**Background**

A joint purchasing body for city transport and hospitals buys cleaning machines by open tender. Its crews clean station halls and long corridors at night, and walk-behind machines no longer keep up. It needs a compact ride-on floor scrubber-dryer: a seated driver steers it while it wets, scrubs and dries the floor in one pass.

**Goals**

- Scrub a path at least 580 mm wide, with at least 25 kg on the brushes.
- Travel at 6 km/h.
- Carry at least 65 L of clean water, and recover all of it before emptying.
- Leave no wet trail in turns down to 1 m radius, taken at the machine's centre line.
- Scrub for 2.5 h on one charge.
- Need no more than 60 N at the driver's hand to steer, even standing still.
- Let cleaning staff change brushes without tools.
- Survive a 300 N knock on the end of the drying unit.

**Constraints**

- Volume: 600 machines a year.
- Pass doorways 1,100 mm wide with nothing removed. Overall length is at most 1,850 mm, hoses included.
- Turn round in an aisle of 2.4 m.
- Weigh at most 300 kg dry with batteries, for lifts and raised floors.
- Carry a 90 kg driver (900 N on the seat).
- Cross 15 mm sills and climb 5% ramps with the scrubbing gear raised.
- Run on 24 V, to suit the depots' chargers, with 1,950 W of rated load.
- Work indoors at 5 to 40 °C, on wet floors with detergent.
- Meet IEC 60335-2-72. An emergency stop must cut all drives, and nothing may restart until the driver asks for it.

The designer's answer:

**Loads that the brief implies**

1. **Mass.** My tally by group is frame, tanks and electrics 99, batteries 34, drive 21, rear wheels 5, deck 32, squeegee 11, seat 9, lid 3, so 214 kg dry, which the specification carries too. I size with that. A 90 kg driver and 70 L of water make 374 kg. With about 42% in front, the front wheel carries 1,540 N and each rear wheel 1,060 N. Once the 70 L are in the recovery tank, whose middle lies about 560 mm further back, 70 × 9.81 × 560 / 860 = 447 N leave the front wheel. It then carries about 1,090 N, and each rear wheel 1,285.

2. **Ramp.** A 5% slope and 2% rolling resistance take 0.07 × 374 × 9.81 = 257 N.

**Turning in 2.4 m**

3. **One steered drive wheel in front, two idle wheels behind.** Steered to ±90°, the machine turns about the middle of its rear axle. The nose is 1,062 mm from there, so the circle is 2.12 m. The alternative is rear drive with a front wheel that steers to 60°. On the same 860 mm wheelbase its outer front corner sweeps about 2.47 m, which is too much.

4. **Drive.** A bought 250 mm wheel unit gives 38 N m, or 38 / 0.125 = 304 N, against the ramp's 257 N. Its peak is 100 N m. At 127 rpm it runs 6 km/h. One 10 mm S355 fork plate carries it. The wheel load acts 49 mm from the plate's middle, and a 300 N side push acts 256 mm below its top. Together they give about 102 MPa on the 90 × 10 section, so a threefold shock stays under 355.

5. **Steering by hand through a chain.** Turning the standing tyre takes about 0.7 × 1,540 × 0.076 / 4 = 20.5 N m. Direct steering would need 171 N at the 120 mm rim radius. Sprockets of 13 and 57 teeth bring it to about 39 N, before bearing friction. A powered steering drive isn't needed. Two taper roller bearings hold the kingpin.

6. **Anti-tip legs.** Three wheels leave a narrow base in front. A rod leg on each side reaches 238 mm from the centre and stands 19 mm over the floor.

**Scrubbing 580 mm with enough weight**

7. **Two 330 mm disc brushes, staggered.** They sit 320 mm apart across the machine, so their paths overlap. Side by side their bristles, 324 mm across at the floor, would collide by 4 mm. A stagger of 115 mm makes their centres 340 mm apart.

8. **Weight instead of springs.** The deck floats on four parallel links, and its own mass presses the brushes with about 30 kg. Its plate is 5 mm steel, about 0.22 m² and 8.6 kg. In aluminium it would weigh 3 kg and the pressure would fall to about 24 kg. At a friction of 0.5 and 128 mm mean radius, each brush needs 150 × 0.5 × 0.128 = 9.6 N m of the gearmotor's 17.

9. **Lift.** A self-locking actuator raises the deck 67 mm for 48 mm of stroke. That averages 314 × 67 / 48 = 440 N and peaks near 625 at the top, of 1,500 available. The rest of the stroke follows brush wear 33 mm down.

**Drying the floor in turns**

10. **A curved squeegee 992 mm wide, on a swinging post.** In a 1 m turn the outer brush wets the floor out to 1,431 mm from the turning centre. With the bar swung inward by 19°, its tip still reaches 1,472 mm. A 750 mm bar would stop at about 1,350 mm.

11. **Keeping the bar level.** A trailing arm and a turnbuckle link form a parallelogram, and a pin lets the bar tilt ±3° with the floor. A second actuator lifts it 74 mm.

12. **Knocks.** 300 N at the tip, 491 mm out, makes 147 N m. At ±30° a wing meets the rear axle 150 mm from the post with 0.98 kN, at about 100 MPa in S355. Two hand knobs clamp the bar in slots open to the rear, so a harder catch pulls it free.

**Water, air and power**

13. **The body is the clean-water tank.** A separate tank inside a shell would need a second wall and a gap all round, and so a larger body for the same water. The recovery tank stands behind the seat, and the batteries sit low in a bay under it. Clean water falls through valve, filter and solenoid valve to the brushes, so there is no pump. The overflow's lip lies 610 mm above the floor, where the tank holds about 70 L. At 712 mm, near the top, it would hold 10 L more and could overfill the recovery tank, which takes 74.

14. **Vacuum.** The fan draws 125 mbar. On the recovery tank's 636 × 539 mm front that is 4.3 kN with the hose blocked, hence 8 mm walls with channels. The other mouldings have 5 mm.

15. **Energy.** Scrubbing should take about 58 A: brushes 42 × 9.6 / 17 = 24, fan 21, coils and lamps 2, and the drive 31 × 108 × 0.125 / 38 = 11, for 73 N of rolling resistance and 35 of blade drag. 2.5 h is 145 Ah, or 97% of two 12 V, 150 Ah lithium iron phosphate blocks in series, which keep nearly all of it at 58 A. Lead-acid blocks cost less, but their 150 Ah is usually a 20-hour rating. At 58 A they give only about 100 Ah, or 1.7 h, and that empties them. Many lithium blocks are too long: the tray between the tie rods takes 330 mm, with 4 mm of play at each end. Smaller ones are packed out.

16. **Cables and hoses.** The traction cable hangs in a 345 mm loop behind a guard that turns with the fork; full lock takes 320. Suction hose and deck leads hang in free loops. Stop button, key and a self-holding relay lie in series with the main contactor's coil.

**Frame**

17. **Two 6 mm spines under a 4 mm plate.** They run from ahead of the kingpin to the rear cross member, and folded channels close into boxes against the plate. A rear wheel's 1,285 N, with the water recovered, enters at the axle mount 147 mm outside the spine and gives about 27 MPa in the box.

**Making 600 a year**

- Tanks, column shell and lid: rotomoulded HDPE over blind inserts. This asks for draft, round corners and slotted screw holes, since a moulding strays by 0.8% of a span.
- Frame, deck and brackets: laser-cut, folded and welded steel, so flat parts and few bend radii.
- Shafts, pins and bearing block: turned.
- Squeegee bar: sand-cast aluminium, milled only at bosses and gate, then drilled.
- Blades, skirts and gaskets: die-cut.
- Bought: wheel unit, gearmotors, actuators, fan, batteries, seat, controls, valves, hoses, bearings and fasteners.

**Assembly and service**

1. Weld and coat the chassis; fit rear wheels and legs.
2. Fit bearing block, fork, drive unit, steering shafts and chain.
3. Hang the deck, then the squeegee mount, fan and valves.
4. Lower the solution tank on; slide the column on from the front.
5. Fit the electrics, recovery tank and lid.
6. Fit batteries and seat; connect and test.

The seat tips up over the batteries, and a stay holds it at 60° or 70°. With the deck raised, a brush pulls off its magnets. At 58 mm high it slides out under skirts that stand 67 mm up.

**Check against the brief**

- Path 580 mm: met, 644.
- Brush load 25 kg: about 30 estimated; to be tested.
- 6 km/h: met, 127 rpm × 0.785 m = 100 m/min at rated load, and level floor takes only 73 of the 304 N.
- 65 L: about 70 clean, and room for 74 recovered, so the float should stay open to the last litre; to be tested.
- Dry turns at 1 m: the bar covers the wet track with about 40 mm to spare; the drying itself is to be tested. Safety near full lock is missed: the bar no longer covers the brushes there. People could slip on what it leaves, so a switch at the kingpin must shut the water valve and stop the drive at 45° while the deck or the bar is down. A 1 m turn needs only 41°. At 45° the radius is 860 mm, and the bar's tip reaches about 1,325 mm from the turning centre, where the outer brush wets the floor out to 1,305. The switch's mount, its cam and its lead have to be worked out. To turn tighter, the driver has to steer back, lift the deck, drive on until the bar has dried what lies behind the brushes, and then lift the bar.
- 2.5 h: not shown. 150 / 58 = 2.6 h leaves nothing for cold or aged batteries. The current has to be measured, and unless it proves lower, the fan must be throttled or the batteries enlarged.
- Steering 60 N: about 39, to be tested.
- Brushes without tools: met, held by magnets and 58 high under skirts at 67.
- Knock of 300 N: to be tested. The rocker's back plate reaches about 200 of 235 MPa, and the carrier's flange round its pin is the other weak place.
- Doorway 1,100 mm: met, 992.
- Length 1,850 mm: met, 1,475 over the drain cuff and about 1,600 with the suction hose's bow, or roughly 1,700 when the squeegee is lifted and the hose bows further.
- Aisle 2.4 m: met, 2.12 with deck and bar lifted.
- Mass 300 kg: met, 214; the first machine is weighed.
- Driver 900 N: 900 / 7,200 mm² = 0.13 MPa under the seat's four pads; the hollow tank that carries them is to be tested.
- Sill 15 mm: cleared, with 19 under the legs, but missed from a standstill with a full load. Both rear wheels at once then need about 2,120 × 57 / 100 = 1,210 N, or 2,570 × 57 / 100 = 1,465 with the water recovered, and the drive peaks at 100 / 0.125 = 800. Crossing with a run-up is to be tested. At a slant the rear wheels climb one after the other, and each needs about 1,060 × 57 / 100 = 604 N, or 656 with 2% rolling resistance on the other two wheels. With the water recovered it is 1,285 × 57 / 100 = 732 N, or 780 with the rolling resistance. That is nearly the whole peak, and takes a grip of 780 / 1,090 = 0.72, which a wet floor is unlikely to give. The front wheel climbs alone either way, and needs about 1,540 × 0.059 = 91 of the drive's 100 N m. That is little to spare, and only if the front tyre grips, so it is to be tested as well; the buyer has to be asked whether crews may cross that way. If not, or if the front tyre slips, larger rear wheels, a stronger drive and more weight on the front wheel have to be worked out.
- Ramp 5%: 257 N of the 304 rated. That is 18% to spare, but on an assumed rolling resistance, so it is to be tested, together with wet grip.
- 24 V, 1,950 W: met, but the depots' chargers may not suit lithium batteries. The buyer has to be asked, and only a charger with a setting for lithium iron phosphate may be plugged in. The motors total 1,900 W, and coils, valve and lamps about 50. 1,950 W alone would be 81 A, but with their losses the motors draw about 94 A at full rating, close to the 100 A fuse. A traction peak of 80 A beside the other motors' 63 makes 143 A, which the fuse must ride out for moments. The lithium batteries' own cut-off must bear both currents too; all that is to be tested.
- 5 to 40 °C: to be tested. The recovery tank's reserve against buckling is only about 1.3 when hot.
- Wet floors with detergent: not shown. Detergent can crack stressed HDPE, and splashes can reach the electrics, so both need a soak and spray test.
- IEC 60335-2-72: to be tested. Emergency stop: missed for the lifts. It cuts traction, brushes and fan at the main contactor, but the lifts are fed ahead of it and only the processor halts them. Their feed must drop out with the contactor.
- 600 a year: met by the processes chosen, since that is about 12 a week and one rotomould gives several parts a shift.

Two tight places remain. The lifted, swung and tilted squeegee clears the axle mounts by about 4 mm. Four tank-bolt slots lie 4.5 mm from the side rails' bends and may pull in folding. The first has to be worked out with the welds' tolerances; the slots must be cut after folding if a trial plate pulls.

The model below lacks the kingpin switch, and its motion still drives at 50° of steering with deck and bar down, which the switch must prevent. It can't be released until that and the lifts' feed are put right and the buyer has answered about the sills and the chargers.

design.py (build123d, millimetres) builds the pieces and their assembly, and ends with product, the parts list, where each made piece names the folder of its shop programs. Part 1 of 6:

FILE: design.py
"""Compact ride-on floor scrubber-dryer: a tricycle with a steered drive wheel, two disc brushes and a trailing squeegee.

The steering axis is x = y = 0, the machine faces -y, and left is -x.
"""

import contextlib
import functools
import itertools
import math

from build123d import *


BASE = (Align.CENTER, Align.CENTER, Align.MIN)
HANG = (Align.CENTER, Align.CENTER, Align.MAX)
X, Y, Z = Vector(1, 0, 0), Vector(0, 1, 0), Vector(0, 0, 1)
SIDES = (-1, 1)


def sin(a):
    return math.sin(math.radians(a))


def cos(a):
    return math.cos(math.radians(a))


def tan(a):
    return math.tan(math.radians(a))


# ---------------------------------------------------------------- Sizes

# Solution tank, which is the body
TANK_WALL, SHELL_WALL, TUB_WALL = 5, 5, 8  # the recovery tank bears the fan's full vacuum
DRAFT = 1
RIM_Z, CREASE_Z, SILL_Z = 414, 274, 186  # footwell, crease of the bumper, underside
FLANK_TAPER, CHIN_TAPER, FLANK_ANGLE = 4, 15, 5
NOSE_Y, NOSE_R, CHEEK_R, FLANK_R = -202, 450, 170, 5400
BODY_HALF = 322
TAIL_Y, TAIL_R = 1230, 120
RIM_R = 12
ROOF_Z, TUNNEL_HALF, TUNNEL_Y = 360, 240, (-50, 1185)  # recess for chassis and deck
NOTCH_HALF, JAW_HALF, JAW_Z = 101, 166, (304, 350)  # the seam round the nose
NOTCH_Y = 62
AXLE_Y, REAR_R, ARCH_R = 860, 115, 138
WALL_Y, WALL_HALF, WALL_R = 270, 299, 42
SPLIT_Y = 905  # where the recovery tank begins
ARM_Z, WELL_HALF, WELL_Z, WELL_FLARE = 752, 226, 690, 4
BAY_HALF, BAY_Y = 192, (368, 1150)  # battery bay and the keel's room
NICHE_HALF, NICHE_Z = 153, 445  # electrics
FACET = (42, 50, 130)  # off the front of each side wall's top: down, back, outward
FLUTES, FLUTE_W, FLUTE_DEEP = (410, 640, 795), 50, 12  # channels that stiffen the side walls
BAY_FLUTES, BAY_FLUTE_W, BAY_FLUTE_DEEP, BAY_FLUTE_Z = (500, 650, 800), 36, (24, 10), 660  # and the bay's walls, deepest at the foot
WAIST_Z, WAIST_R, WAIST_DEEP = 558, 110, 6  # the shallow hollow along each side wall
ARM_END, BUCKET_AT, BUCKET_HOLE = 790, (-245.5, 852), 64  # the left side wall steps down to the wide filler
BUNG_AT = (236, 35)  # a drain in the floor of each side
GATHER, FOOTWELL_FILLET = 2.1, 3.4  # the melt fills tight corners, and the feet of the inserts' bosses
BOSS_FILLET = {"Solution tank": 2.4, "Column shell": 1.8, "Recovery tank": 2.6, "Lid": 1.8}

# Column
COLUMN_HALF, CROWN_Z = 179, 1032
COLUMN_BACK, COLUMN_ROOM, LINER_Y = 56, 137, -158
SEAM = 2
TILT = 16  # of panel and steering wheel
BAND_HALF, BAND_STEP, SHOULDER_Z, SHOULDER_SLOPE = 105, 10, 886, 48
LAMP_Z, LAMP_SEAT, LAMP_Y = 359, (104, 62), -182
BADGE_Z, BADGE_D, BADGE_DEEP = 894, 92, 1.5  # seat of the maker's badge

# Recovery tank and lid
TUB_HALF, TUB_Z = 318, (RIM_Z + 1, 954)
TUB_Y = (SPLIT_Y + 5, TAIL_Y - 4)
KEEL_HALF, KEEL_Y = 182, (932, 1138)
RIB_X, RIB_W, RIB_DEEP = 85, 96, 22  # channels that stiffen the tank and hold hose and cable
LID_GAP = 10
LID_HALF, LID_TAPER, LID_Z = 288, 11, TUB_Z[1] + LID_GAP
LID_Y = (TUB_Y[0] + 8, TUB_Y[1] - 26)
LID_EAVE, LID_SHOULDER, LID_CROWN = (250, 1150), (132, 1177), (92, 1192)
LID_BOW = 900  # radius of the crown from front to rear
MOUTH_Y, MOUTH_SPAN, MOUTH_D = sum(TUB_Y) / 2, 180, 160  # the opening under the lid: middle, between its centres, wide
NECK_D, NECK_H, NECK_PLAY = 200, 22, 10  # its raised neck stiffens the top, and stands in a recess of the lid
BEACON_AT, BEACON_Z = (-102, 1075), 1164


# Fastenings
CLEAR = {3: 3.2, 5: 5.5, 6: 6.6, 8: 9, 10: 11}  # holes for screws
STRAY, SLOT_W = 0.008, {6: 8, 8: 10}  # a moulding strays 0.5% of a span by its shrinkage, and 0.3% in 20 K; slots for its screws
LIMITER = (10.5, 4.3, 20, 2)  # headed sleeve, a little longer than the chassis is thick: across, long; its head
INSERT, INSERT_END = {6: (9, 14), 8: (12, 17)}, 4  # blind inserts that are moulded in: across, long; their round ends
INSERT_GROOVE = (0.5, 5.5, 0.8)  # the wall closes into it: from, to, deep
CLINCH = {5: (6.4, 8.7, 2), 6: (8.7, 11, 4), 8: (10.5, 12.7, 5.5)}  # self-clinching nuts: shank, body, high
WELD_GAP, TIGHT, BARB, BITE = 0.2, 0.02, 0.4, 0.08  # play in welded holes, interference of bearing seats, catch of push-in fittings, oversize of a grommet's ribs
EDGE_BREAK = 0.3  # the chamfer on cut edges that a hand meets; the pieces are drawn without it
PIVOT_D, PIVOT_L, PIVOT_THREAD, PIVOT_HOLE = 10, 10, 8, 8.2  # shoulder screws, ISO 7379
BUSH = (10, 12, 9, 18)  # bore, outside, length, flange
BUSH_FLANGE, BUSH_PLAY = 1, 0.5
PIN_D, PIN_HOLE, PIN_GRIP = 10, 10.2, 20
END_D, END_SCREW, KEY_L = 15, 6, 20  # keyed shaft ends
KEYS = {15: (5, 3, 2.3), 20: (6, 3.5, 2.8)}  # DIN 6885 by shaft: width, depth in shaft, depth in hub
CIRCLIPS = {20: 19, 25: 23.9}  # DIN 471 grooves
CIRCLIP_T, CIRCLIP_GROOVE = 1.2, 1.3
B6004, B6205 = (20, 27, 42, 12), (25, 33.6, 52, 15)  # bore, inner ring, outside, width
B30205 = (25, 52, 16.25, 13)  # bore, outside, width, cup

# Chassis
PLATE_T = 4
BELLY_Z = ROOF_Z - PLATE_T
CHASSIS_HALF, CHASSIS_Y, PROW_HALF = 235, (-149, 1150), 84
RAIL_Y, RAIL_Z = (160, 1100), 306
CROSS_Y, CROSS_W, CROSS_Z, CROSS_T = (195, 705), 50, 316, 3  # two cross members tie the spines to the rails and axle mounts
SPINE_X, SPINE_T, SPINE_Y, SPINE_Z = 60, 6, (-140, CROSS_Y[1] + CROSS_W / 2 + 10), 304
MOUNT_X, MOUNT_T, MOUNT_Y = 211, 5, (CROSS_Y[1] + CROSS_W / 2, 1010)
WEB_Y, WEB_Z = 880, 150
AXLE_D, AXLE_SEAT, REAR_X, REAR_W = 30, 237, 232, 70
REAR_BEARINGS = (AXLE_SEAT, AXLE_SEAT + 43)
AXLE_GROOVE = REAR_BEARINGS[1] + B6205[3]
TANK_BOLTS = [(s * x, y) for x, y in ((165, 135), (215, 575), (215, 1040)) for s in SIDES]  # the first pair is clamped, and the others slide
KEEL_BOLTS = [(s * 140, y) for s in SIDES for y in (1010, 1105)]
LOOM_HOLES, LOOM_SLOT = [(s * 40, 43) for s in SIDES], (26, 16)  # the looms' plugs pass these slots
RISER_Y, RISER_HALF, RISER_W = 430, 34, 40  # the slot that the cables go down

# Drive wheel and steering pivot
TYRE_R, TYRE_W = 125, 76
MOTOR_R, MOTOR_X = 52, (-107, 118)
FORK_X, FORK_T, FORK_R, FORK_Z, FORK_HALF, FORK_EYE = 44, 10, 15, 256, 45, 78
FORK_PCD, KING_PCD, BLOCK_PCD = 130, 64, 78
FORK_SCREWS, CLIP_RISE, CROSS_CLIP = [(36, 218), (6, 202)], 15, 30  # the first also holds the motor cable's clip; x of the other clip's screw
CABLE_CLIP = (11, 2, 15)  # bore, wall, from its screw
FENDER_R, FENDER_T, FENDER_FACETS = 130, 2, (38, 70, 102)  # guard over the back of the tyre; degrees from the top
LOCK = 90
KING_Z = FORK_Z + FORK_T  # kingpin, sprockets and bearing block
KING_FLANGE, KING_NECK, KING_THREAD = (84, 6), 35, 20
SPROCKET_Z, SPROCKET_T = KING_Z + KING_FLANGE[1], 5
BLOCK_D, BLOCK_Z, BLOCK_SPIGOT, BLOCK_RIM = 95, 284, 60, ROOF_Z + 8
PIVOT_Z = BELLY_Z - 10  # underside of the plate that carries the block
CONE_Z = (BLOCK_Z + 9, ROOF_Z - 0.75)  # backs of the two cones
STOP_ARM, STOP_D, STOP_H = 62, 18, 22
PITCH, ROLLER, TEETH, LINKS = 9.525, 6.35, (57, 13), 64  # chain 06B-1
TOOTH_FLANK = 3.3  # the tips lie within ISO 606
PITCH_R = [PITCH / 2 / sin(180 / n) for n in TEETH]
CHAIN_Z = SPROCKET_Z + SPROCKET_T / 2


def chain_runs():
    """The distance between the sprockets, and the angle at which the chain's two runs close in."""
    slant = 0
    for _ in range(30):
        centres = (LINKS - TEETH[0] * (0.5 + slant / 180) - TEETH[1] * (0.5 - slant / 180)) * PITCH / 2 / cos(slant)
        slant = math.degrees(math.asin((PITCH_R[0] - PITCH_R[1]) / centres))
    return centres, slant


PINION_Y, PINION_L = -chain_runs()[0], 25

# Steering column
SHAFT_D, JOINT_Z, YOKE_L, YOKE_GAP, YOKE_PIN = 20, 595, 54, 24, 39
UNIT_BOLTS, UNIT_FLANGE = 45, 12  # flanged bearing units UCFL204
POST_HALF, POST_T, POST_FRONT = 77, 3, (-76, -60)
SHELF_Z, SHELF_T = 480, 5
RAKE = Vector(0, sin(TILT), cos(TILT))
JOINT_AT = Vector(0, PINION_Y, JOINT_Z)
DASH_UP = (Vector(0, NOSE_Y, CROWN_Z) - JOINT_AT).dot(RAKE)
DASH = Location(Plane(JOINT_AT + RAKE * DASH_UP, x_dir=X, z_dir=RAKE))  # where the shaft meets the column's top; w is measured from here
HEAD_W, TUBE_W, TUBE_D, TUBE_BORE = -65, (-100, 45), 50, 38
HUB_W, HEAD_HOLES = (62, 90), [(s * 46, 52) for s in SIDES]
PANEL_T, PANEL_HALF, PANEL_V = 3, 167, (-172, 72)
PANEL_SCREWS = [(s * 158, v) for s in SIDES for v in (-110, 30)]
SWITCH_X, SWITCH_V, SWITCH_HOLE, SWITCH_L = 112, (-62, -15, 32), 22.3, 45
DISPLAY_V, DISPLAY, DISPLAY_SCREWS = -105, (104, 58), 62
COVER_T, COVER_HALF, COVER_Z = 3, 170, (RIM_Z + 10, 955)
COVER_SCREWS = [(s * 158, z) for s in SIDES for z in (450, 675, 900)]
POST_SCREWS = [(s * 35, z) for s in SIDES for z in (510, 850)]
BOARD, BOARD_T, BOARD_R, BOARD_Z, BOARD_INSET, STANDOFF = (110, 140), 1.6, 3, 715, 9, (4.2, 10)
BOARD_PLATE_Y, BOARD_WINDOW = -18, 5  # the board faces a window in the post, so much larger all round
BOARD_Y = BOARD_PLATE_Y + STANDOFF[1]
BOARD_HOLES = [(s * (BOARD[0] / 2 - BOARD_INSET), t * (BOARD[1] / 2 - BOARD_INSET)) for s in SIDES for t in SIDES]

# Steering wheel
RIM_W, WHEEL_R, GRIP_R, BOSS_D, BOSS_W, SPINNER = 122, 120, 11, 88, 108, -28

# Anti-tip legs
LEG_D, LEG_X, KNEE_Z, LEG_SPLAY, LEG_L, BOOT = 16, 112, 277, 25, 272, (3, 34)
LEG_Y, LEG_SPAN, LEG_BEND, LEG_T, LEG_R = 70, 80, 24, 8, 12
LEG_BOLTS = [(s * 15, 322) for s in SIDES]

# Brush deck
BRUSH_R, BRISTLE_Z, BLOCK_TOP, TUFTS = 165, 38, 58, 64
BRUSH_AT = {-1: (-160, 345), 1: (160, 460)}
DECK_Z, DECK_T, DECK_R, DECK_HALF = 99, 5, 7, 352  # of steel: the deck's weight presses the brushes
DECK_TOP = DECK_Z + DECK_T
APRON = {-1: (-150, 165), 1: (201, 280)}  # middle of each front flange
APRON_L, APRON_Z, APRON_SKIRT, APRON_HOLES = 190, 58, (20, 90), [(u, 72) for u in (-70, 0, 70)]
GUARD_X, GUARD_T, GUARD_Z, GUARD_L, GUARD_TURN, GUARD_INNER = 392, 2, 43, 265, 50, 306
GUARDS = {-1: (255, 192, 50), 1: (385, 113, 3.5)}  # corner's y, length of the slanted face, gap in the top edge at the corner
GUARD_KNOBS = [(s * 330, GUARDS[s][0] + d) for s in SIDES for d in (90, 225)]
SKIRT_T, SKIRT_TOP, STRIP_T, STRIP_H, SKIRT_SCREW_Z = 4, 76, 5, 22, 58
SKIRT_RAISE = 12  # a second row of holes sets the side skirts higher for half-worn brushes
ROLLER_D, ROLLER_W, ROLLER_AT = 76, 15.5, (-368, 268)
GEAR_BOLTS, GEAR_SPIGOT, GEAR_SHAFT, FEED_R = 76, 50, 20, 66  # gearmotors
HUB_D, HUB_PILOT, HUB_TOP, HUB_SEAT, DOG_R, DOG_D, MAGNET = 100, 40, 96, 56, 36, 8, (20, 5)
LINK_L, LINK_T, LINK_W, LINK_DROP = 220, 8, 28, 45  # lift
LINK_WEB, LINK_WEB_T = (55, 165), 4  # from where to where a web joins each pair of links
HANGER_Y, HANGER_Z = 190, (195, 255)
CHEEK_Y = HANGER_Y + math.sqrt(LINK_L**2 - LINK_DROP**2)
CRADLE_Y, CRADLE_R = (372, 478), 8
CRADLE_BOLTS = [(s * 30, y) for s in SIDES for y in (388, 462)]
LUG_T, LUG_H = 6, 44
RAM_SHUT, RAM_STROKE = {"deck": 180, "squeegee": 165}, {"deck": 80, "squeegee": 65}  # actuators, from pin to pin
DECK_LIFT, TAIL_LIFT = 48, 40  # how far they are out at work; the rest of the stroke follows wear and dips
DECK_PIN = Vector(0, 450, DECK_TOP + SPINE_T + LUG_H)
DECK_ANCHOR = DECK_PIN + Vector(0, sin(41), cos(41)) * (RAM_SHUT["deck"] + DECK_LIFT)

# Squeegee
ARC_R, ARC_Y, BAR_W, BAR_Z, BAR_ARC, BLADE_ARC, TIP_ARC = 800, 400, 40, (22, 48), 35, 37, 34.5
FRONT_R = 1030  # the front blade's flatter arc closes on the rear blade at the tips
BLADE_T, BAND_T, BAND_H, BAND_Z = (3, 4), 2, 24, 36
BLADE_BEND = 5  # the blades are drawn straight; at work the bar sinks so far, on to its castors, and lays them over by 40 degrees
HORN_Z, PAD_Z = 56, 60
FRONT_ARCS, PIN_ARCS, END_ARC = (3.4, 10, 16.6, 23.2), (8.5, 18, 26.5), 31.5  # screws of the front band; pins and screw of a rear band
DUCT, DUCT_ARC, SPIGOT, KNOB_ARC, NOTCH_ARC = (22, 8), 12, (38, 30, 84), 6.5, 4.6
SWING_Y, SWING, SWING_D, SWING_BUSH = 935, 30, 30, (16, 18, 6, 24)  # mount
STEP_Z, STEP_T, STEP_R, STEP_BOLTS = 135, 5, 8, [(s * 28, 178) for s in SIDES]
HINGE_AT, HINGE_BAR = Vector(0, 975, 105), (24, 50)
WING_X = (135, 165)  # where the swing stop's wings meet the rear axle
ARM_L, ARM_WEB, LINK_BELOW = 140, (1005, 1073), 60  # trailing arm and pitch link are parallel, so the bar stays level at any height
ROCKER_AT, ROCKER_T, ROCKER_BEND = HINGE_AT + Y * ARM_L, 6, 8
ROCKER_TUBE, ROCKER_Y, ROCKER_BUSH, TILT_PLAY = (32, 22), (1093, 1148), (20, 23, 16, 30), 3  # the bar tilts sideways with the floor, so many degrees each way
CARRIER_Y, CARRIER_Z, CARRIER_T = ROCKER_Y[1] + 3, 75, 5
CASTORS = [(s * 124, 1118) for s in SIDES]
CASTOR_H, CASTOR_R, CASTOR_TRAIL, CASTOR_STEM = 58, 20, 18, 35
SPRING_Y, SPRING_Z, SPRING = 988, 184, (18, 2.5, 170)  # outside, wire, free length
DOWN_SPRING, DOWN_X, DOWN_ENDS = (28, 3, 100), -30.5, ((1000, 128), (1120, 190))  # it adds 30 N to the bar's 70; the blades take 70, the castors the rest
PEG_D, PEG_L, PEG_GROOVE = 10, 40, LUG_T / 2 - DOWN_X
TAIL_PIN = Vector(0, 1050, CARRIER_Z + CARRIER_T + LUG_H)
TAIL_ANCHOR = TAIL_PIN + Vector(0, -sin(12), cos(12)) * (RAM_SHUT["squeegee"] + TAIL_LIFT)

# Footwell and the wall under the seat
PEDAL_X, PEDAL_SLOPE = -212, 29
PEDAL_HEEL, PEDAL_TRAVEL, PEDAL_LUGS = (50, 18), 12, ((-38, -75), (0, 76))
MAT_T, MAT_RIB, MAT_PITCH, MAT_Y = 4, (58, 2), 72, (-58, 256)
FLOOR_T, FLOOR_SCREWS = 3, [(s * 262, y) for s in SIDES for y in (60, 204)]
HATCH_X, HATCH_Z, HATCH_T, GASKET_T, GASKET_RIM = (-232, 191), (428, 663), 1.5, 3, 5
SPACER = (6.4, 18, 2)  # under the cover's screws; the gasket is squeezed to it
HOOD_HALF, HOOD_L = 166, 80  # the cover folds back over the niche
HATCH_SCREWS = [(x, z) for x in (HATCH_X[0] + 12, HATCH_X[1] - 12) for z in (HATCH_Z[0] + 14, HATCH_Z[1] - 12)]
PAD_AT, PAD_L, PAD_STUDS = (-110, 590), 72, 44  # rubber pads on the column's sides
LAMP, LAMP_SCREWS = (94, 50), 32
FILLER_AT, COUPLING_AT = (-262, 560), (500, 490)
BUCKET_THREAD, BUCKET_CAP = (84, 34, 50), 92  # the wide filler's thread: across, from, to; its cap
BREATHER_Z, BREATHER_D, BREATHER_BORE = 620, 26, 20  # vent and overflow, in the right side wall's last channel; so low that the recovery tank can take all the water
CHARGER_AT, STOP_AT = (-132, 620), (-110, 900)  # charging socket in the electrics cover, stop button in the column cover

# Electrics, batteries and seat
RACK_Y, RACK_T, RACK_HALF, RACK_TOP, RACK_SCREWS = 359, 6, 150, 680, [(s * 60, 299) for s in SIDES]
RACK = {  # face (-1 is the front), places (x, z), half the distance between the two screws
    "Drive controller": (-1, [(-28, 630)], 84),
    "Contactor": (-1, [(x, 512) for x in (-95, 0, 95)], 33),  # main, brushes, vacuum
    "Brush breaker": (-1, [(108, 662), (108, 628)], 28),  # one for each motor
    "Vacuum breaker": (-1, [(108, 594)], 28),
    "Main fuse": (1, [(-85, 657)], 48),
    "Battery plug": (1, [(42, 645)], 44),
    "Junction box": (1, [(0, 490)], 110),
}
RACK_HOLES, RACK_HOLES_Z, RACK_HOLE_D, STUD_TOP = (-108, -46, -10, 30, 122), 560, 26, {-1: 50, 1: 30}
BATTERY, BATTERY_Y, POLE = (180, 330, 245), 645, (50, 130, 24)
TRAY_T, TRAY_H, TRAY_DRAFT, TRAY_Z = 3, 40, 4, ROOF_Z + 0.07  # it lies on the chassis's powder coat
TIE_Y, TIE_BAR, TIE_ROD = 182, (40, 5), 280
HINGE_T, HINGE_PIN = 3, 26
OPEN = {"seat": 95.7, "lid": 100}  # past centre: the seat, slid back, then lies on the steering wheel, and the lid hangs on its strap
STRAP_X, STRAP_Y, STRAP = 240, (1120, 1000), (20, 1.5)  # its ends on tank and lid; wide, thick
HINGE_HOLES = ([(22, -24), (22, -56)], [(28, -40), (28, -72)])  # fixed leaf, moving leaf
SEAT_HINGE_Y, SEAT_HINGE_X, LID_HINGE_Y, LID_HINGE_X = 272, (170, -204), 1218, (170, -220)
SEAT_Z, SEAT_T, SEAT_HALF, SEAT_Y = WELL_Z + LID_GAP, 4, 220, (292, 885)
SEAT_BACK, SEAT_DEEP, CUSHION_Z, SEAT_TOP = 600, 380, 800, 1105  # the backrest's foot, with the slides at their middle
SLIDE_X, SLIDE_Y, SLIDE_H, SLIDE_TRAVEL = 140, (300, 700), 30, 100  # each way
SLIDE_BOLTS = [(0, SLIDE_Y[0] + 30), (0, SLIDE_Y[1] - 30)]
SEAT_BOLTS = [(s * SLIDE_X, y) for s in SIDES for _, y in SLIDE_BOLTS]
SEAT_PAD, SEAT_PADS = (12, 150), [(s * 212, y) for s in SIDES for y in (435, 700)]
STAY_X, STAY_Y, STAY_Z = 180, 430, 648  # the seat's stay hangs in the bay from a leaf under the plate, over a pin at this height
STAY_SLOT, STAY_RIM, STAY_SPARE, STAY_KEYHOLE = CLEAR[PIVOT_D], 8, 7, 18  # its slot: wide, metal beside it, length beyond the travel, the end that passes the pin's head
STAY_HOLDS, STAY_NOTCH, STAY_FLANKS = (60, 70), 10, (10, 45)  # the seat's angles at its notches; their depth; slopes of hook and ramp

# Water and air
OUTLET_Y, OUTLET_Z, ELBOW_D = 580, 220, 16
SPIN_BOSS = (28, 5, 40, 5)  # spin-welded G1/2 ports: pilot across, deep; flange across, high
VALVE_Y, VALVE_Z, VALVE_X, VALVE_SCREWS = 815, 180, 80, 18
AIR_HOSE, AIR_BORE, AIR_OUT, AIR_BARB = (38, 44), 32, 28, 60  # hoses inside and outside; their fittings' bore, stand-off and reach
G_WIDE, G_HOLE, G_SHANK, G_FLANGE, G_NUT = 42, 43, 16, (56, 5), (50, 7)  # G1 1/4 bulkhead fittings, and their back nuts
PORT_Z, DRAIN_AT, DRAIN_X, LEVEL_Z = 912, (125, 1058), 180, 305
FAN_AT, FAN_D, FAN_EYE, FAN_LUGS, FAN_FOOT = (-105, 276), 145, 66, 84, 8  # the vacuum motor hangs on the tail web
EXHAUST = (100, -51, 36)  # the mouth of its horn, which lies at the bottom and so drains the fan
SHIELD_X, SHIELD_END, SHIELD_Z, SHIELD_T = (-184, -18), (846, 808), 198, 1.5  # its splash shield: sides, where these end, floor
SHIELD_SCREWS = [(x, CROSS_Z + 20) for x in (-(SPINE_X + SPINE_T + CHASSIS_HALF - PLATE_T) / 2, -36)]
TIE_Z, TIE_HOLE = 640, 38  # brackets between the tanks
CLIP_Z = 860
BEACON_SCREWS = 35


# ---------------------------------------------------------------- Helpers


def outline(*corners):
    """A face through corners (u, v) or (u, v, radius)."""
    with BuildSketch(mode=Mode.PRIVATE) as shape:
        Polygon(*[c[:2] for c in corners], align=None)
        for c in corners:
            if len(c) > 2 and c[2]:
                fillet(shape.vertices().sort_by_distance(Vector(c[0], c[1], 0))[0], c[2])
    face = shape.sketch.face()
    return face if face.normal_at().Z > 0 else -face


def symmetric(*corners):
    """The outline whose right half has these corners."""
    return outline(*corners, *[(-c[0], *c[1:]) for c in corners[::-1] if c[0]])


def sharp_edges(part):
    """The edges at which two faces meet at an angle."""
    sides = {}
    for face in part.faces():
        for edge in face.edges():
            sides.setdefault(edge, []).append(face)
    return ShapeList(e for e, f in sides.items() if len(f) == 2 and f[0].normal_at(e @ 0.5).get_angle(f[1].normal_at(e @ 0.5)) > 1)


def oblong(u0, u1, v0, v1, r=0):
    return outline((u0, v0, r), (u1, v0, r), (u1, v1, r), (u0, v1, r))


def disc(d, u=0, v=0):
    return Face(Wire.make_circle(d / 2, Plane((u, v, 0))))


def slot(a, b, width):
    """A slot between two centres."""
    a, b = Vector(a), Vector(b)
    with BuildSketch(mode=Mode.PRIVATE) as shape:
        with Locations((a + b) / 2):
            SlotCenterToCenter((b - a).length, width, rotation=math.degrees(math.atan2(b.Y - a.Y, b.X - a.X)))
    return shape.sketch.face()


def oval(centre, span, width):
    """A slot that lies along x, with its centres so far apart."""
    return slot((centre[0] - span / 2, centre[1]), (centre[0] + span / 2, centre[1]), width)


def polar(r, a):
    return r * cos(a), r * sin(a)


def circle_of(d, n, start=0):
    return [polar(d / 2, start + k * 360 / n) for k in range(n)]


def at(point, z=Z, x=None):
    """The place at a point, with its z axis along z."""
    z = Vector(z).normalized()
    x = Vector(x) if x is not None else X if abs(z.X) < 0.9 else Y
    return Location(Plane(point, x_dir=x - z * x.dot(z), z_dir=z))


def lift(place, by):
    return place * Pos(0, 0, by)


def behind(place, grip):
    """The place on the far side of a grip, facing the other way."""
    return place * Pos(0, 0, -grip) * Rot(180, 0, 0)


def along_x(face, x0, x1, mode=Mode.ADD):
    """Extrudes a face that is drawn in y and z."""
    extrude(Plane.YZ.offset(x0) * face, x1 - x0, dir=X, mode=mode)


def along_y(face, y0, y1, mode=Mode.ADD):
    """Extrudes a face that is drawn in x and z."""
    extrude(Plane.XZ.offset(-y0) * face, y1 - y0, dir=Y, mode=mode)


def along_z(face, z0, z1, mode=Mode.ADD):
    extrude(Plane.XY.offset(z0) * face, z1 - z0, dir=Z, mode=mode)


def turned(*corners, mode=Mode.ADD):
    """Revolves the corners (r, z) or (r, z, radius) about z."""
    revolve(Plane.XZ * outline(*corners), Axis.Z, mode=mode)


def stepped(z, *steps, mode=Mode.ADD):
    """Revolves a stepped round from z upward; each step is (diameter, up to z)."""
    corners = [(0, z)]
    for d, top in steps:
        corners += [(d / 2, z), (d / 2, top)]
        z = top
    turned(*corners, (0, z), mode=mode)


def rims(part, *circles):
    """The circular edges round z with these (diameter, z)."""
    return [e for e in part.edges().filter_by(GeomType.CIRCLE) if any(abs(2 * e.radius - d) < 0.01 and (e.arc_center - Z * z).length < 0.01 for d, z in circles)]


def holes(places, d, depth, over=0):
    """Holes from each place down its z axis."""
    with Locations(*[lift(p, over) for p in places]):
        Cylinder(d / 2, depth + over, align=HANG, mode=Mode.SUBTRACT)


def holes_x(points, d, x0, x1):
    holes([at((x1, y, z), X) for y, z in points], d, x1 - x0)


def holes_y(points, d, y0, y1):
    holes([at((x, y1, z), Y) for x, z in points], d, y1 - y0)


def holes_z(points, d, z0, z1):
    holes([Pos(x, y, z1) for x, y in points], d, z1 - z0)


def stray_slots(points, datum, width, z0, z1):
    """Slots for the screws of a moulding, which shrinks and grows about the datum."""
    for point in map(Vector, points):
        play = (point - Vector(datum)) * STRAY
        along_z(slot(point - play, point + play, width), z0, z1, Mode.SUBTRACT)


def middle_of(points):
    return sum(map(Vector, points), Vector()) / len(points)


def tap_drill(d):
    return {5: 4.2, 6: 5, 8: 6.8, 10: 8.5}[d]


def tapped(places, d, depth):
    """Blind threads, with the drilled hole and its point under them."""
    r, floor = tap_drill(d) / 2, depth + d / 2
    with BuildPart(mode=Mode.PRIVATE) as hole:
        turned((0, 1), (0, -floor - r / tan(59)), (r, -floor), (r, -depth), (d / 2, -depth), (d / 2, 1))
    with Locations(*places):
        add(hole.part, mode=Mode.SUBTRACT)


def bend(start, end, one, other, r, t):
    """The bend about the axis from start to end, between the two flats whose outer faces look along one and other."""
    a, b = Vector(start), Vector(end)
    section = Face(Wire.make_polygon([a + one * r, b + one * r, b + one * (r + t), a + one * (r + t)]))
    revolve(section, Axis(a, one.cross(other)), one.get_angle(other))


def keyseat(d, z):
    """The seat of a key in a shaft, toward +x, with its middle at z."""
    width, deep, _ = KEYS[d]
    along_x(slot((0, z - (KEY_L - width) / 2), (0, z + (KEY_L - width) / 2), width), d / 2 - deep, d, Mode.SUBTRACT)


def keyed_bore(d, z0, z1):
    width, _, deep = KEYS[d]
    along_z(disc(d), z0, z1, Mode.SUBTRACT)
    along_z(oblong(0, d / 2 + deep, -width / 2, width / 2), z0, z1, Mode.SUBTRACT)


def hexagon(flats, z0, z1, mode=Mode.ADD):
    along_z(outline(*circle_of(flats / cos(30), 6)), z0, z1, mode)


# ---------------------------------------------------------------- Places on the mouldings; z points out of the wall


def on_front_wall(x, z):
    return at((x, WALL_Y + (z - RIM_Z + 10) * tan(DRAFT), z), (0, -cos(DRAFT), sin(DRAFT)))


def on_tub(side, x, z, deep=RIB_DEEP):
    """On the recovery tank's front (-1) or back (1), in a channel so deep; y is up."""
    return at((x, TUB_Y[side > 0] - side * (deep + (z - TUB_Z[0]) * tan(DRAFT)), z), (0, side * cos(DRAFT), sin(DRAFT)), -side * X)


def on_side_wall(s, y, z, deep=0):
    return at((s * (WALL_HALF - deep - (z - RIM_Z + 10) * tan(DRAFT)), y, z), (s * cos(DRAFT), 0, sin(DRAFT)))


def on_boss(port):
    return lift(port, SPIN_BOSS[3])


def tank_tie(s):
    """The corner where the bay's side and the recovery tank's front meet; x runs along the tank, y along the bay."""
    corner = (s * (BAY_HALF + (TIE_Z - ROOF_Z) * tan(DRAFT)), TUB_Y[0] + (TIE_Z - TUB_Z[0]) * tan(DRAFT), TIE_Z)
    return at(corner, Vector(s * tan(DRAFT), tan(DRAFT), 1) * s, -s * X)


def hinge_places(which):
    """Of the seat's or the lid's hinges: the pin runs along x, and the leaves point to -y."""
    if which == "seat":
        return [at((-x, SEAT_HINGE_Y, WELL_Z), Z, -X) for x in SEAT_HINGE_X]
    return [Pos(x, LID_HINGE_Y, TUB_Z[1]) for x in LID_HINGE_X]


def hinge_screws(which, moving):
    return [p * (at((x, y, LID_GAP), -Z) if moving else Pos(x, y, 0)) for p in hinge_places(which) for x, y in HINGE_HOLES[moving]]


HATCH = on_front_wall(0, HATCH_Z[0]) * Pos(0, -HATCH_Z[0], 0)  # y is the height above the floor
CHARGER = HATCH * Pos(*CHARGER_AT, SPACER[2] + HATCH_T)
TIE_ON_BAY, TIE_ON_TUB = at((0, TIE_HOLE + 6, 0), X), at((TIE_HOLE - 8, 0, 0), Y)
STAY_LEAF = at((STAY_X, STAY_Y, SEAT_Z), -Z, -X)
STAY_SCREWS = [STAY_LEAF * Pos(x, y) for x, y in HINGE_HOLES[0]]
STAY_PIN = at((BAY_HALF + (STAY_Z - ROOF_Z) * tan(DRAFT), STAY_Y, STAY_Z), (-cos(DRAFT), 0, sin(DRAFT)), Z)
OUTLETS = [at((s * (TUNNEL_HALF + (ROOF_Z - OUTLET_Z) * tan(DRAFT)), OUTLET_Y, OUTLET_Z), (-s * cos(DRAFT), 0, -sin(DRAFT)), Y) for s in SIDES]
LEVEL_OUTLET = at((-RIB_X, TAIL_Y - (RIM_Z - LEVEL_Z) * tan(FLANK_TAPER), LEVEL_Z), (0, cos(FLANK_TAPER), -sin(FLANK_TAPER)), Z)
COUPLING, BREATHER = on_side_wall(-1, *COUPLING_AT), on_side_wall(1, FLUTES[-1], BREATHER_Z, FLUTE_DEEP)
FILLER, BUCKET = Pos(*FILLER_AT, ARM_Z), Pos(*BUCKET_AT, WELL_Z)
BUNGS = [at((s * BUNG_AT[0], BUNG_AT[1], SILL_Z), -Z) for s in SIDES]
WET_PORTS = [*OUTLETS, LEVEL_OUTLET, COUPLING, *BUNGS]
PEDAL = Pos(PEDAL_X, 0, RIM_Z)
HEADLIGHT = at((0, LAMP_Y, LAMP_Z), -Y)
PADS = [at((s * COLUMN_HALF, *PAD_AT), s * X, Z) for s in SIDES]
PEDAL_LEAD = (-20, RIM_Z + 26)
FAN, BEACON = at((FAN_AT[0], WEB_Y, FAN_AT[1]), -Y), Pos(*BEACON_AT, BEACON_Z)
FAN_FEET = circle_of(2 * FAN_LUGS, 3, -90)
BEACON_LEAD = at((-140, LID_Y[1] - 46 * tan(LID_TAPER), LID_Z + 46), (0, cos(LID_TAPER), sin(LID_TAPER)))
AIR_PORT, INLET, DRAIN = on_tub(-1, -RIB_X, PORT_Z), on_tub(1, RIB_X, PORT_Z), at((*DRAIN_AT, ROOF_Z), -Z)
MOUTH, NECK_Z = (0, MOUTH_Y), TUB_Z[1] + NECK_H
CLIPS = [on_tub(1, DRAIN_X, CLIP_Z, 0), on_tub(1, -RIB_X, CLIP_Z)]

BODY_M8 = [at((x, y, ROOF_Z), -Z) for x, y in TANK_BOLTS]
KEEL_M8 = [at((x, y, ROOF_Z), -Z) for x, y in KEEL_BOLTS]
M6 = {
    "floor": [Pos(x, y, RIM_Z) for x, y in FLOOR_SCREWS],
    "pedal": [PEDAL * Pos(x, y) for x, y in PEDAL_LUGS],
    "hatch": [HATCH * Pos(x, z) for x, z in HATCH_SCREWS],
    "rack": [Pos(x, y, NICHE_Z) for x, y in RACK_SCREWS],
    "seat": hinge_screws("seat", False),
    "bay": [tank_tie(s) * TIE_ON_BAY for s in SIDES],
    "panel": [DASH * Pos(x, v) for x, v in PANEL_SCREWS],
    "cover": [at((x, COLUMN_BACK, z), Y) for x, z in COVER_SCREWS],
    "tub": [tank_tie(s) * TIE_ON_TUB for s in SIDES],
    "tub hinges": hinge_screws("lid", False),
    "clips": CLIPS,
    "tub strap": [Pos(STRAP_X, STRAP_Y[0], TUB_Z[1])],
    "lid strap": [at((STRAP_X, STRAP_Y[1], LID_Z), -Z)],
    "lid hinges": hinge_screws("lid", True),
    "beacon": [BEACON * Pos(0, s * BEACON_SCREWS) for s in SIDES],
}
INSERTS = {
    "Solution tank": ([p for k in ("floor", "pedal", "hatch", "rack", "seat", "bay") for p in M6[k]], [*BODY_M8, STAY_PIN]),
    "Column shell": (M6["panel"] + M6["cover"], []),
    "Recovery tank": ([p for k in ("tub", "tub hinges", "clips", "tub strap") for p in M6[k]], KEEL_M8),
    "Lid": (M6["lid hinges"] + M6["beacon"] + M6["lid strap"], []),
}
THROUGH, LEAD_D = TUB_WALL + 2, 13  # a lead's plug passes its hole
PORTS = {  # places, diameter, depth
    "Solution tank": [(WET_PORTS, SPIN_BOSS[0], THROUGH), ([BREATHER], BREATHER_D, THROUGH), ([FILLER], 34, THROUGH), ([BUCKET], BUCKET_HOLE, THROUGH)],
    "Column shell": [
        ([p * Pos(s * PAD_STUDS / 2, 0) for p in PADS for s in SIDES], 6, THROUGH),
        ([HEADLIGHT * Pos(s * LAMP_SCREWS, 0) for s in SIDES], CLEAR[5], THROUGH),
        ([at((s * LAMP_SCREWS, LINER_Y + 3, LAMP_Z), Y) for s in SIDES], 13, THROUGH + 2),
        ([HEADLIGHT * Pos(0, 14)], LEAD_D, 28),
        ([at((-COLUMN_HALF, *PEDAL_LEAD), -X)], LEAD_D, 45),
    ],
    "Recovery tank": [([AIR_PORT, INLET, DRAIN], G_HOLE, THROUGH)],
    "Lid": [([BEACON, BEACON_LEAD], LEAD_D, THROUGH)],
}


# ---------------------------------------------------------------- Rotomoulded bodies


def body_plan():
    """The lower body at its rim: nose, cheek and flank are tangent arcs."""
    cheek_x = BODY_HALF - FLANK_R + (FLANK_R - CHEEK_R) * cos(FLANK_ANGLE)
    turn = math.degrees(math.asin(cheek_x / (NOSE_R - CHEEK_R)))
    cheek_y = NOSE_Y + NOSE_R - (NOSE_R - CHEEK_R) * cos(turn)
    a = (NOSE_R * sin(turn), NOSE_Y + NOSE_R * (1 - cos(turn)))
    b = (cheek_x + CHEEK_R * cos(FLANK_ANGLE), cheek_y - CHEEK_R * sin(FLANK_ANGLE))
    c = (BODY_HALF, b[1] + FLANK_R * sin(FLANK_ANGLE))
    with BuildSketch(mode=Mode.PRIVATE) as plan:
        with BuildLine():
            ThreePointArc((-a[0], a[1]), (0, NOSE_Y), a)
            for s in SIDES:
                RadiusArc((s * a[0], a[1]), (s * b[0], b[1]), -s * CHEEK_R)
                RadiusArc((s * b[0], b[1]), (s * c[0], c[1]), -s * FLANK_R)
                Line((s * c[0], c[1]), (s * BODY_HALF, TAIL_Y - TAIL_R))
                RadiusArc((s * BODY_HALF, TAIL_Y - TAIL_R), (s * (BODY_HALF - TAIL_R), TAIL_Y), -s * TAIL_R)
            Line((TAIL_R - BODY_HALF, TAIL_Y), (BODY_HALF - TAIL_R, TAIL_Y))
        make_face()
    face = plan.sketch.face()
    return face if face.normal_at().Z > 0 else -face


@functools.cache
def solution_form():
    with BuildPart(mode=Mode.PRIVATE) as walls:  # the side walls and the wall under the seat
        with BuildSketch(Plane.XY.offset(RIM_Z - 10)):
            flute = [(0, -FLUTE_W / 2 - 20, 26), (FLUTE_DEEP, -FLUTE_W / 2, 16), (FLUTE_DEEP, FLUTE_W / 2, 16), (0, FLUTE_W / 2 + 20, 26)]
            add(symmetric((WALL_HALF, WALL_Y, WALL_R), *[(WALL_HALF - deep, y + v, r) for y in FLUTES for deep, v, r in flute], (WALL_HALF, SPLIT_Y, 24)))
        extrude(amount=ARM_Z - RIM_Z + 10, taper=DRAFT)
        with BuildPart(mode=Mode.SUBTRACT) as well:  # for the seat, and the step for the wide filler
            front, back, top = WALL_Y - 20, SPLIT_Y + 20, ARM_Z + 10
            up_to = {s: outline((-BODY_HALF, WELL_Z), (s * WELL_HALF, WELL_Z), (s * (WELL_HALF + WELL_FLARE), top), (-BODY_HALF, top)) for s in SIDES}
            along_y(up_to[1], front, back)
            with BuildPart(mode=Mode.SUBTRACT) as left:
                along_y(up_to[-1], front, back)
                split(bisect_by=Plane((0, ARM_END, WELL_Z), z_dir=(0, WELL_Z - top, -WELL_FLARE)))
                fillet(left.edges().sort_by_distance((-WELL_HALF, ARM_END, (WELL_Z + top) / 2))[0], 20)
            fillet([e for e in well.edges().group_by(Axis.Z)[0] if front < e.center().Y < back and e.center().X > 1 - BODY_HALF], 8)
        for s in SIDES:  # a facet slopes off the front of each side wall
            down, back, out = FACET
            a, b, c = (Vector(s * (WELL_HALF + u), WALL_Y + v, ARM_Z - w) for u, v, w in ((0, 0, down), (0, back, 0), (out, 0, 0)))
            with BuildPart(mode=Mode.SUBTRACT):
                along_z(oblong(s * (WELL_HALF - 2), s * BODY_HALF, WALL_Y, WALL_Y + 2 * back), WELL_Z + 1, ARM_Z + 1)
                split(bisect_by=Plane(a, z_dir=(c - a).cross(b - a) * s))
        fillet([e for e in sharp_edges(walls.part) if e.center().Z > RIM_Z], RIM_R)
    with BuildPart(mode=Mode.PRIVATE) as tank:
        extrude(-body_plan().moved(Pos(0, 0, RIM_Z)), RIM_Z - CREASE_Z, taper=FLANK_TAPER)
        extrude(tank.faces().sort_by(Axis.Z)[0], CREASE_Z - SILL_Z + 10, taper=CHIN_TAPER)
        fillet([e for e in sharp_edges(tank.part) if abs(e.center().Z - CREASE_Z) < 1], 30)
        with BuildSketch(Plane.YZ):  # the underside sweeps up over the rear wheels
            arch = REAR_R + ARCH_R
            add(outline((NOSE_Y, SILL_Z - 20), (NOSE_Y, SILL_Z), (AXLE_Y - 140, SILL_Z, 30), (AXLE_Y - 70, arch, ARCH_R), (TAIL_Y + 10, arch), (TAIL_Y + 10, SILL_Z - 20)))
        extrude(amount=BODY_HALF + 10, both=True, mode=Mode.SUBTRACT)
        fillet(sharp_edges(tank.part), RIM_R)
        add(walls.part)
        fillet(sharp_edges(tank.part), 6)
        with BuildPart(mode=Mode.SUBTRACT) as tunnel:
            half = TUNNEL_HALF + (ROOF_Z - SILL_Z + 10) * tan(DRAFT)
            with BuildSketch(Plane.XY.offset(SILL_Z - 10)):
                add(symmetric((half, TUNNEL_Y[0], TUNNEL_HALF - 15), (half, TUNNEL_Y[1], 70)))
            extrude(amount=ROOF_Z - SILL_Z + 10, taper=DRAFT)
            fillet(tunnel.edges().group_by(Axis.Z)[-1], 12)
        fillet(sharp_edges(tank.part), RIM_R)
        with BuildSketch(Plane.XZ.offset(10 - WALL_Y)):  # electrics niche
            add(symmetric((NICHE_HALF, NICHE_Z, 20), (NICHE_HALF + (ARM_Z - NICHE_Z) * tan(DRAFT / 2), ARM_Z)))
        extrude(amount=WALL_Y - BAY_Y[0] - 40, mode=Mode.SUBTRACT)
        grow = (ARM_Z + 10 - ROOF_Z) * tan(DRAFT)  # battery bay
        bay = symmetric((BAY_HALF + grow, BAY_Y[0] - grow, 18), (BAY_HALF + grow, BAY_Y[1] + grow, 50))
        extrude(-bay.moved(Pos(0, 0, ARM_Z + 10)), ARM_Z + 20 - ROOF_Z, taper=DRAFT, mode=Mode.SUBTRACT)
        fillet(sharp_edges(tank.part), 11)
    return tank.part


def flute_section(s, y, z, grow=0, r=0):
    """Through a channel in the bay's wall, at a height."""
    (low, high), run = BAY_FLUTE_DEEP, (z - ROOF_Z + 20) / (BAY_FLUTE_Z - ROOF_Z + 20)
    x, deep = BAY_HALF + (z - ROOF_Z) * tan(DRAFT), low + (high - low) * run + grow
    half = BAY_FLUTE_W / 2 + (BAY_FLUTE_Z - z) * tan(DRAFT) + grow * tan(22.5)
    corners = (x - 10, -half - deep - 10, 0), (x + deep, -half, r), (x + deep, half, r), (x - 10, half + deep + 10, 0)
    return Pos(0, y, z) * outline(*[(s * u, v, corner) for u, v, corner in corners])


def bay_flute(s, y, grow=0):
    """It is open below, and runs out at its top."""
    with BuildPart(mode=Mode.PRIVATE) as flute:
        loft([flute_section(s, y, z, grow) for z in (ROOF_Z - 20, BAY_FLUTE_Z + 40)], ruled=True)
        split(bisect_by=Plane((s * BAY_HALF, y, BAY_FLUTE_Z + 10), z_dir=(-s * 1.4, 0, -1)).offset(-grow))
        fillet([e for e in flute.edges() if abs(e.center().X) > BAY_HALF and e.center().Z > ROOF_Z], 6 + grow)
    return flute.part


def tank_notch():
    """For the column's tongue and the steering gear."""
    with BuildPart(mode=Mode.PRIVATE) as notch:
        with BuildSketch(Plane.XZ.offset(-NOTCH_Y)):
            add(symmetric((JAW_HALF + 2, SILL_Z - 10), (JAW_HALF, JAW_Z[0], 24), (NOTCH_HALF, JAW_Z[1], 18), (NOTCH_HALF, RIM_Z + 10)))
        extrude(amount=NOTCH_Y - NOSE_Y + 10)
        fillet([e for e in notch.edges().group_by(Axis.Y)[-1] if SILL_Z < e.center().Z < RIM_Z], 14)
    return notch.part


def waist(s, grow=0):
    """The hollow along a side wall. It is shallower than the wall shrinks inward, so the mould lifts off."""
    x = on_side_wall(s, WALL_Y, WAIST_Z, WAIST_DEEP - WAIST_R).position.X
    with BuildPart(mode=Mode.PRIVATE) as hollow:
        along_y(disc(2 * (WAIST_R + grow), x, WAIST_Z) & oblong(0, s * BODY_HALF, RIM_Z, ARM_Z), WALL_Y, SPLIT_Y + 10)
    return hollow.part

@functools.cache
def solution_skin():
    with BuildPart(mode=Mode.PRIVATE) as tank:
        add(solution_form())
        add([tank_notch(), *[bay_flute(s, y) for s in SIDES for y in BAY_FLUTES]], mode=Mode.SUBTRACT)
        fillet(sharp_edges(tank.part), 7)
        add([waist(s) for s in SIDES], mode=Mode.SUBTRACT)
    return tank.part


def round_the_nose(*corners):
    """The solid that a side view (y, z) sweeps round the nose's centre."""
    y = NOSE_Y + NOSE_R
    centre = Axis((0, y, 0), Z)
    side = Plane.YZ * outline((y, corners[0][1]), *corners, (y, corners[-1][1]))
    return Solid.revolve(side.rotate(centre, -80), 160, centre)


def nose(deep=0):
    """The front of column and tongue, flush with the body."""
    crease = NOSE_Y + (RIM_Z - CREASE_Z) * tan(FLANK_TAPER) + deep
    chin = crease + (CREASE_Z - SILL_Z + 20) * tan(CHIN_TAPER)
    return round_the_nose((chin, SILL_Z - 20), (crease, CREASE_Z, 30), (NOSE_Y + 1 + deep, RIM_Z - 1 / tan(FLANK_TAPER), 60), (NOSE_Y + 1 + deep, CROWN_Z + 20))


def column_liner():
    return round_the_nose((LINER_Y + 33, SILL_Z - 20), (LINER_Y, CREASE_Z - 10, 30), (LINER_Y, CROWN_Z + 20))


@functools.cache
def column_form():
    foot, joint = RIM_Z + SEAM, RIM_Z - 20
    with BuildPart(mode=Mode.PRIVATE) as front:  # the shoulders step back from the centre band
        add(nose())
        for s in SIDES:
            with BuildPart(mode=Mode.SUBTRACT):
                near, far = BAND_HALF - 14, COLUMN_HALF + 60
                mouth = outline((s * near, SILL_Z - 60), (s * near, SHOULDER_Z, 22), (s * far, SHOULDER_Z + (far - near) * tan(SHOULDER_SLOPE)), (s * far, SILL_Z - 60))
                extrude(Plane.XZ.offset(-NOSE_Y) * mouth, 200, dir=(s, 1, -1.3))
                add(nose(BAND_STEP), mode=Mode.SUBTRACT)
        with Locations((0, NOSE_Y - 10, joint)):
            Box(2 * COLUMN_HALF + 30, 400, CROWN_Z, align=(Align.CENTER, Align.MIN, Align.MIN), mode=Mode.INTERSECT)
        fillet([e for e in sharp_edges(front.part) if BAND_HALF - 10 < abs(e.center().X) < COLUMN_HALF + 10 and RIM_Z < e.center().Z < SHOULDER_Z + 60 and e.center().Y < 0], 10)
    with BuildPart(mode=Mode.PRIVATE) as column:
        add(nose())
        with Locations((0, 0, joint)):
            Box(3 * NOSE_R, 3 * NOSE_R, CROWN_Z, align=BASE, mode=Mode.SUBTRACT)
        add(front.part)
        with BuildPart(mode=Mode.INTERSECT) as slab:  # the outline from the front, and the sloping top
            with BuildSketch(Plane.XZ.offset(10 - NOSE_Y)):
                add(symmetric((JAW_HALF - SEAM + 2, SILL_Z, 14), (JAW_HALF - SEAM, JAW_Z[0] - 1, 23), (NOTCH_HALF - SEAM, JAW_Z[1] - 1, 19), (NOTCH_HALF - SEAM, foot, 3), (COLUMN_HALF, foot, 12), (COLUMN_HALF, CROWN_Z + 10)))
            extrude(amount=NOSE_Y - 10 - COLUMN_BACK)
            split(bisect_by=Plane((0, NOSE_Y, CROWN_Z), z_dir=(0, -sin(TILT), -cos(TILT))))
            fillet([e for e in sharp_edges(slab.part) if abs(e.center().X) > COLUMN_HALF - 1 and e.center().Z > SHOULDER_Z], 12)
        with BuildPart(mode=Mode.SUBTRACT) as room:  # open to the rear, round the steering post
            add(column_liner())
            with BuildPart(mode=Mode.INTERSECT):
                for half, top in ((COLUMN_HALF + 20, joint), (COLUMN_ROOM, CROWN_Z + 30)):
                    with BuildSketch(Plane.XY.offset(SILL_Z - 30)):
                        add(symmetric((half, NOSE_Y), (half, 200)))
                    extrude(amount=top - SILL_Z + 30)
            fillet([e for e in room.edges().filter_by(Axis.Z) if abs(abs(e.center().X) - COLUMN_ROOM) < 0.1 and e.center().Y < 0], 15)
        fillet(sharp_edges(column.part), 7)
    return column.part


def lamp_seat():
    with BuildPart(mode=Mode.PRIVATE) as seat:
        mouth = symmetric(*[(LAMP_SEAT[0] / 2 + 2, LAMP_Z + s * (LAMP_SEAT[1] / 2 + 2), 9) for s in SIDES])
        extrude(-(Plane.XZ.offset(5 - NOSE_Y) * mouth), LAMP_Y - NOSE_Y + 5, taper=8)
        fillet(seat.edges().group_by(Axis.Y)[-1], 2)
    return seat.part


def badge_seat():
    with BuildPart(mode=Mode.PRIVATE) as seat:
        along_y(disc(BADGE_D, 0, BADGE_Z), NOSE_Y - 5, NOSE_Y + 15)
        add(nose(BADGE_DEEP), mode=Mode.SUBTRACT)
    return seat.part


@functools.cache
def column_skin():
    with BuildPart(mode=Mode.PRIVATE) as column:
        add(column_form())
        add(lamp_seat(), mode=Mode.SUBTRACT)
        fillet(sharp_edges(column.part), 5)
        add(badge_seat(), mode=Mode.SUBTRACT)
    return column.part


@functools.cache
def recovery_skin():
    with BuildPart(mode=Mode.PRIVATE) as tank:
        front, back = TUB_Y
        channel = [(RIB_X - RIB_W / 2 - 10, 0, 26), (RIB_X - RIB_W / 2 + 10, RIB_DEEP, 16), (RIB_X + RIB_W / 2 - 10, RIB_DEEP, 16), (RIB_X + RIB_W / 2 + 10, 0, 26)]
        with BuildSketch(Plane.XY.offset(TUB_Z[0])):
            add(symmetric(*[(x, front + d, r) for x, d, r in channel], (TUB_HALF, front, 34), (TUB_HALF, back, TAIL_R - 4), *[(x, back - d, r) for x, d, r in channel[::-1]]))
        extrude(amount=TUB_Z[1] - TUB_Z[0], taper=DRAFT)
        fillet(sharp_edges(tank.part), 10)
        extrude(Plane.XY.offset(TUB_Z[1]) * oval(MOUTH, MOUTH_SPAN, NECK_D), NECK_H, taper=5)
        fillet(tank.edges().group_by(Axis.Z)[-1], 10)
        keel = symmetric((KEEL_HALF, KEEL_Y[0] + RIB_DEEP, 40), (KEEL_HALF, KEEL_Y[1], 50))
        extrude(-keel.moved(Pos(0, 0, TUB_Z[0])), TUB_Z[0] - ROOF_Z, taper=2)
        fillet(tank.edges().group_by(Axis.Z)[0], 10)
        fillet(sharp_edges(tank.part), 4)
    return tank.part


@functools.cache
def lid_form():
    middle = sum(LID_Y) / 2
    with BuildPart(mode=Mode.PRIVATE) as lid:
        with BuildSketch(Plane.XY.offset(LID_Z)):
            add(symmetric((LID_HALF, LID_Y[0], 70), (LID_HALF, LID_Y[1], 100)))
        extrude(amount=LID_CROWN[1] - LID_Z + 5, taper=LID_TAPER)
        with BuildPart(mode=Mode.INTERSECT):  # the crown, bowed from front to rear
            bow = Axis((0, middle, LID_CROWN[1] - LID_BOW), X)
            slope = (LID_SHOULDER[1] - LID_EAVE[1]) / (LID_EAVE[0] - LID_SHOULDER[0])
            view = symmetric((LID_HALF + 10, LID_Z - 100), (LID_HALF + 10, LID_EAVE[1] - (LID_HALF + 10 - LID_EAVE[0]) * slope), (*LID_SHOULDER, 60), (*LID_CROWN, 70))
            revolve((Plane.XZ.offset(-middle) * view).rotate(bow, -25), bow, 50)
        fillet([e for e in sharp_edges(lid.part) if e.center().Z > LID_Z + 1], 28)
        fillet(sharp_edges(lid.part), 7)
        with BuildPart(mode=Mode.SUBTRACT) as recess:  # its floor lies on the tank's seal
            extrude(Plane.XY.offset(LID_Z - 1) * oval(MOUTH, MOUTH_SPAN, NECK_D + 2 * NECK_PLAY), NECK_H + 1, taper=10)
            fillet(recess.edges().group_by(Axis.Z)[-1], 6)
        fillet(sharp_edges(lid.part), 7)
    return lid.part


def beacon_seat():
    with BuildPart(mode=Mode.PRIVATE) as seat:
        with Locations((*BEACON_AT, BEACON_Z)):
            Cone(46, 52, LID_CROWN[1] + 1 - BEACON_Z, align=BASE)
        fillet(seat.edges().group_by(Axis.Z)[0], 3)
    return seat.part


@functools.cache
def lid_skin():
    with BuildPart(mode=Mode.PRIVATE) as lid:
        add(lid_form())
        add(beacon_seat(), mode=Mode.SUBTRACT)
        fillet(sharp_edges(lid.part), 5)
    return lid.part


def insert_groove(r):
    start, end, deep = INSERT_GROOVE
    return (r, -end, 2), (r - deep, -(start + end) / 2, 2), (r, -start, 2)


def insert_seat(d, wall, blend):
    across, length = INSERT[d]
    r, sunk = across / 2 + wall, 0.2 - wall  # a boss's foot runs out just inside the wall
    foot = [(r, sunk, blend), (r + blend + 0.5, sunk), (r + blend + 0.5, 1)] if wall else [*insert_groove(r), (r, 1)]
    with BuildPart(mode=Mode.PRIVATE) as seat:
        turned((0, 1), (0, -length - wall), (r, -length - wall, min(INSERT_END + wall, length - blend)), *foot)
    return seat.part


def insert_seats(name, wall=0):
    """The room that a moulding's inserts take, or the bosses that a wall forms over them."""
    return [place * insert_seat(d, wall, FOOTWELL_FILLET if place.position.Z == RIM_Z else BOSS_FILLET[name]) for d, places in zip(INSERT, INSERTS[name]) for place in places]
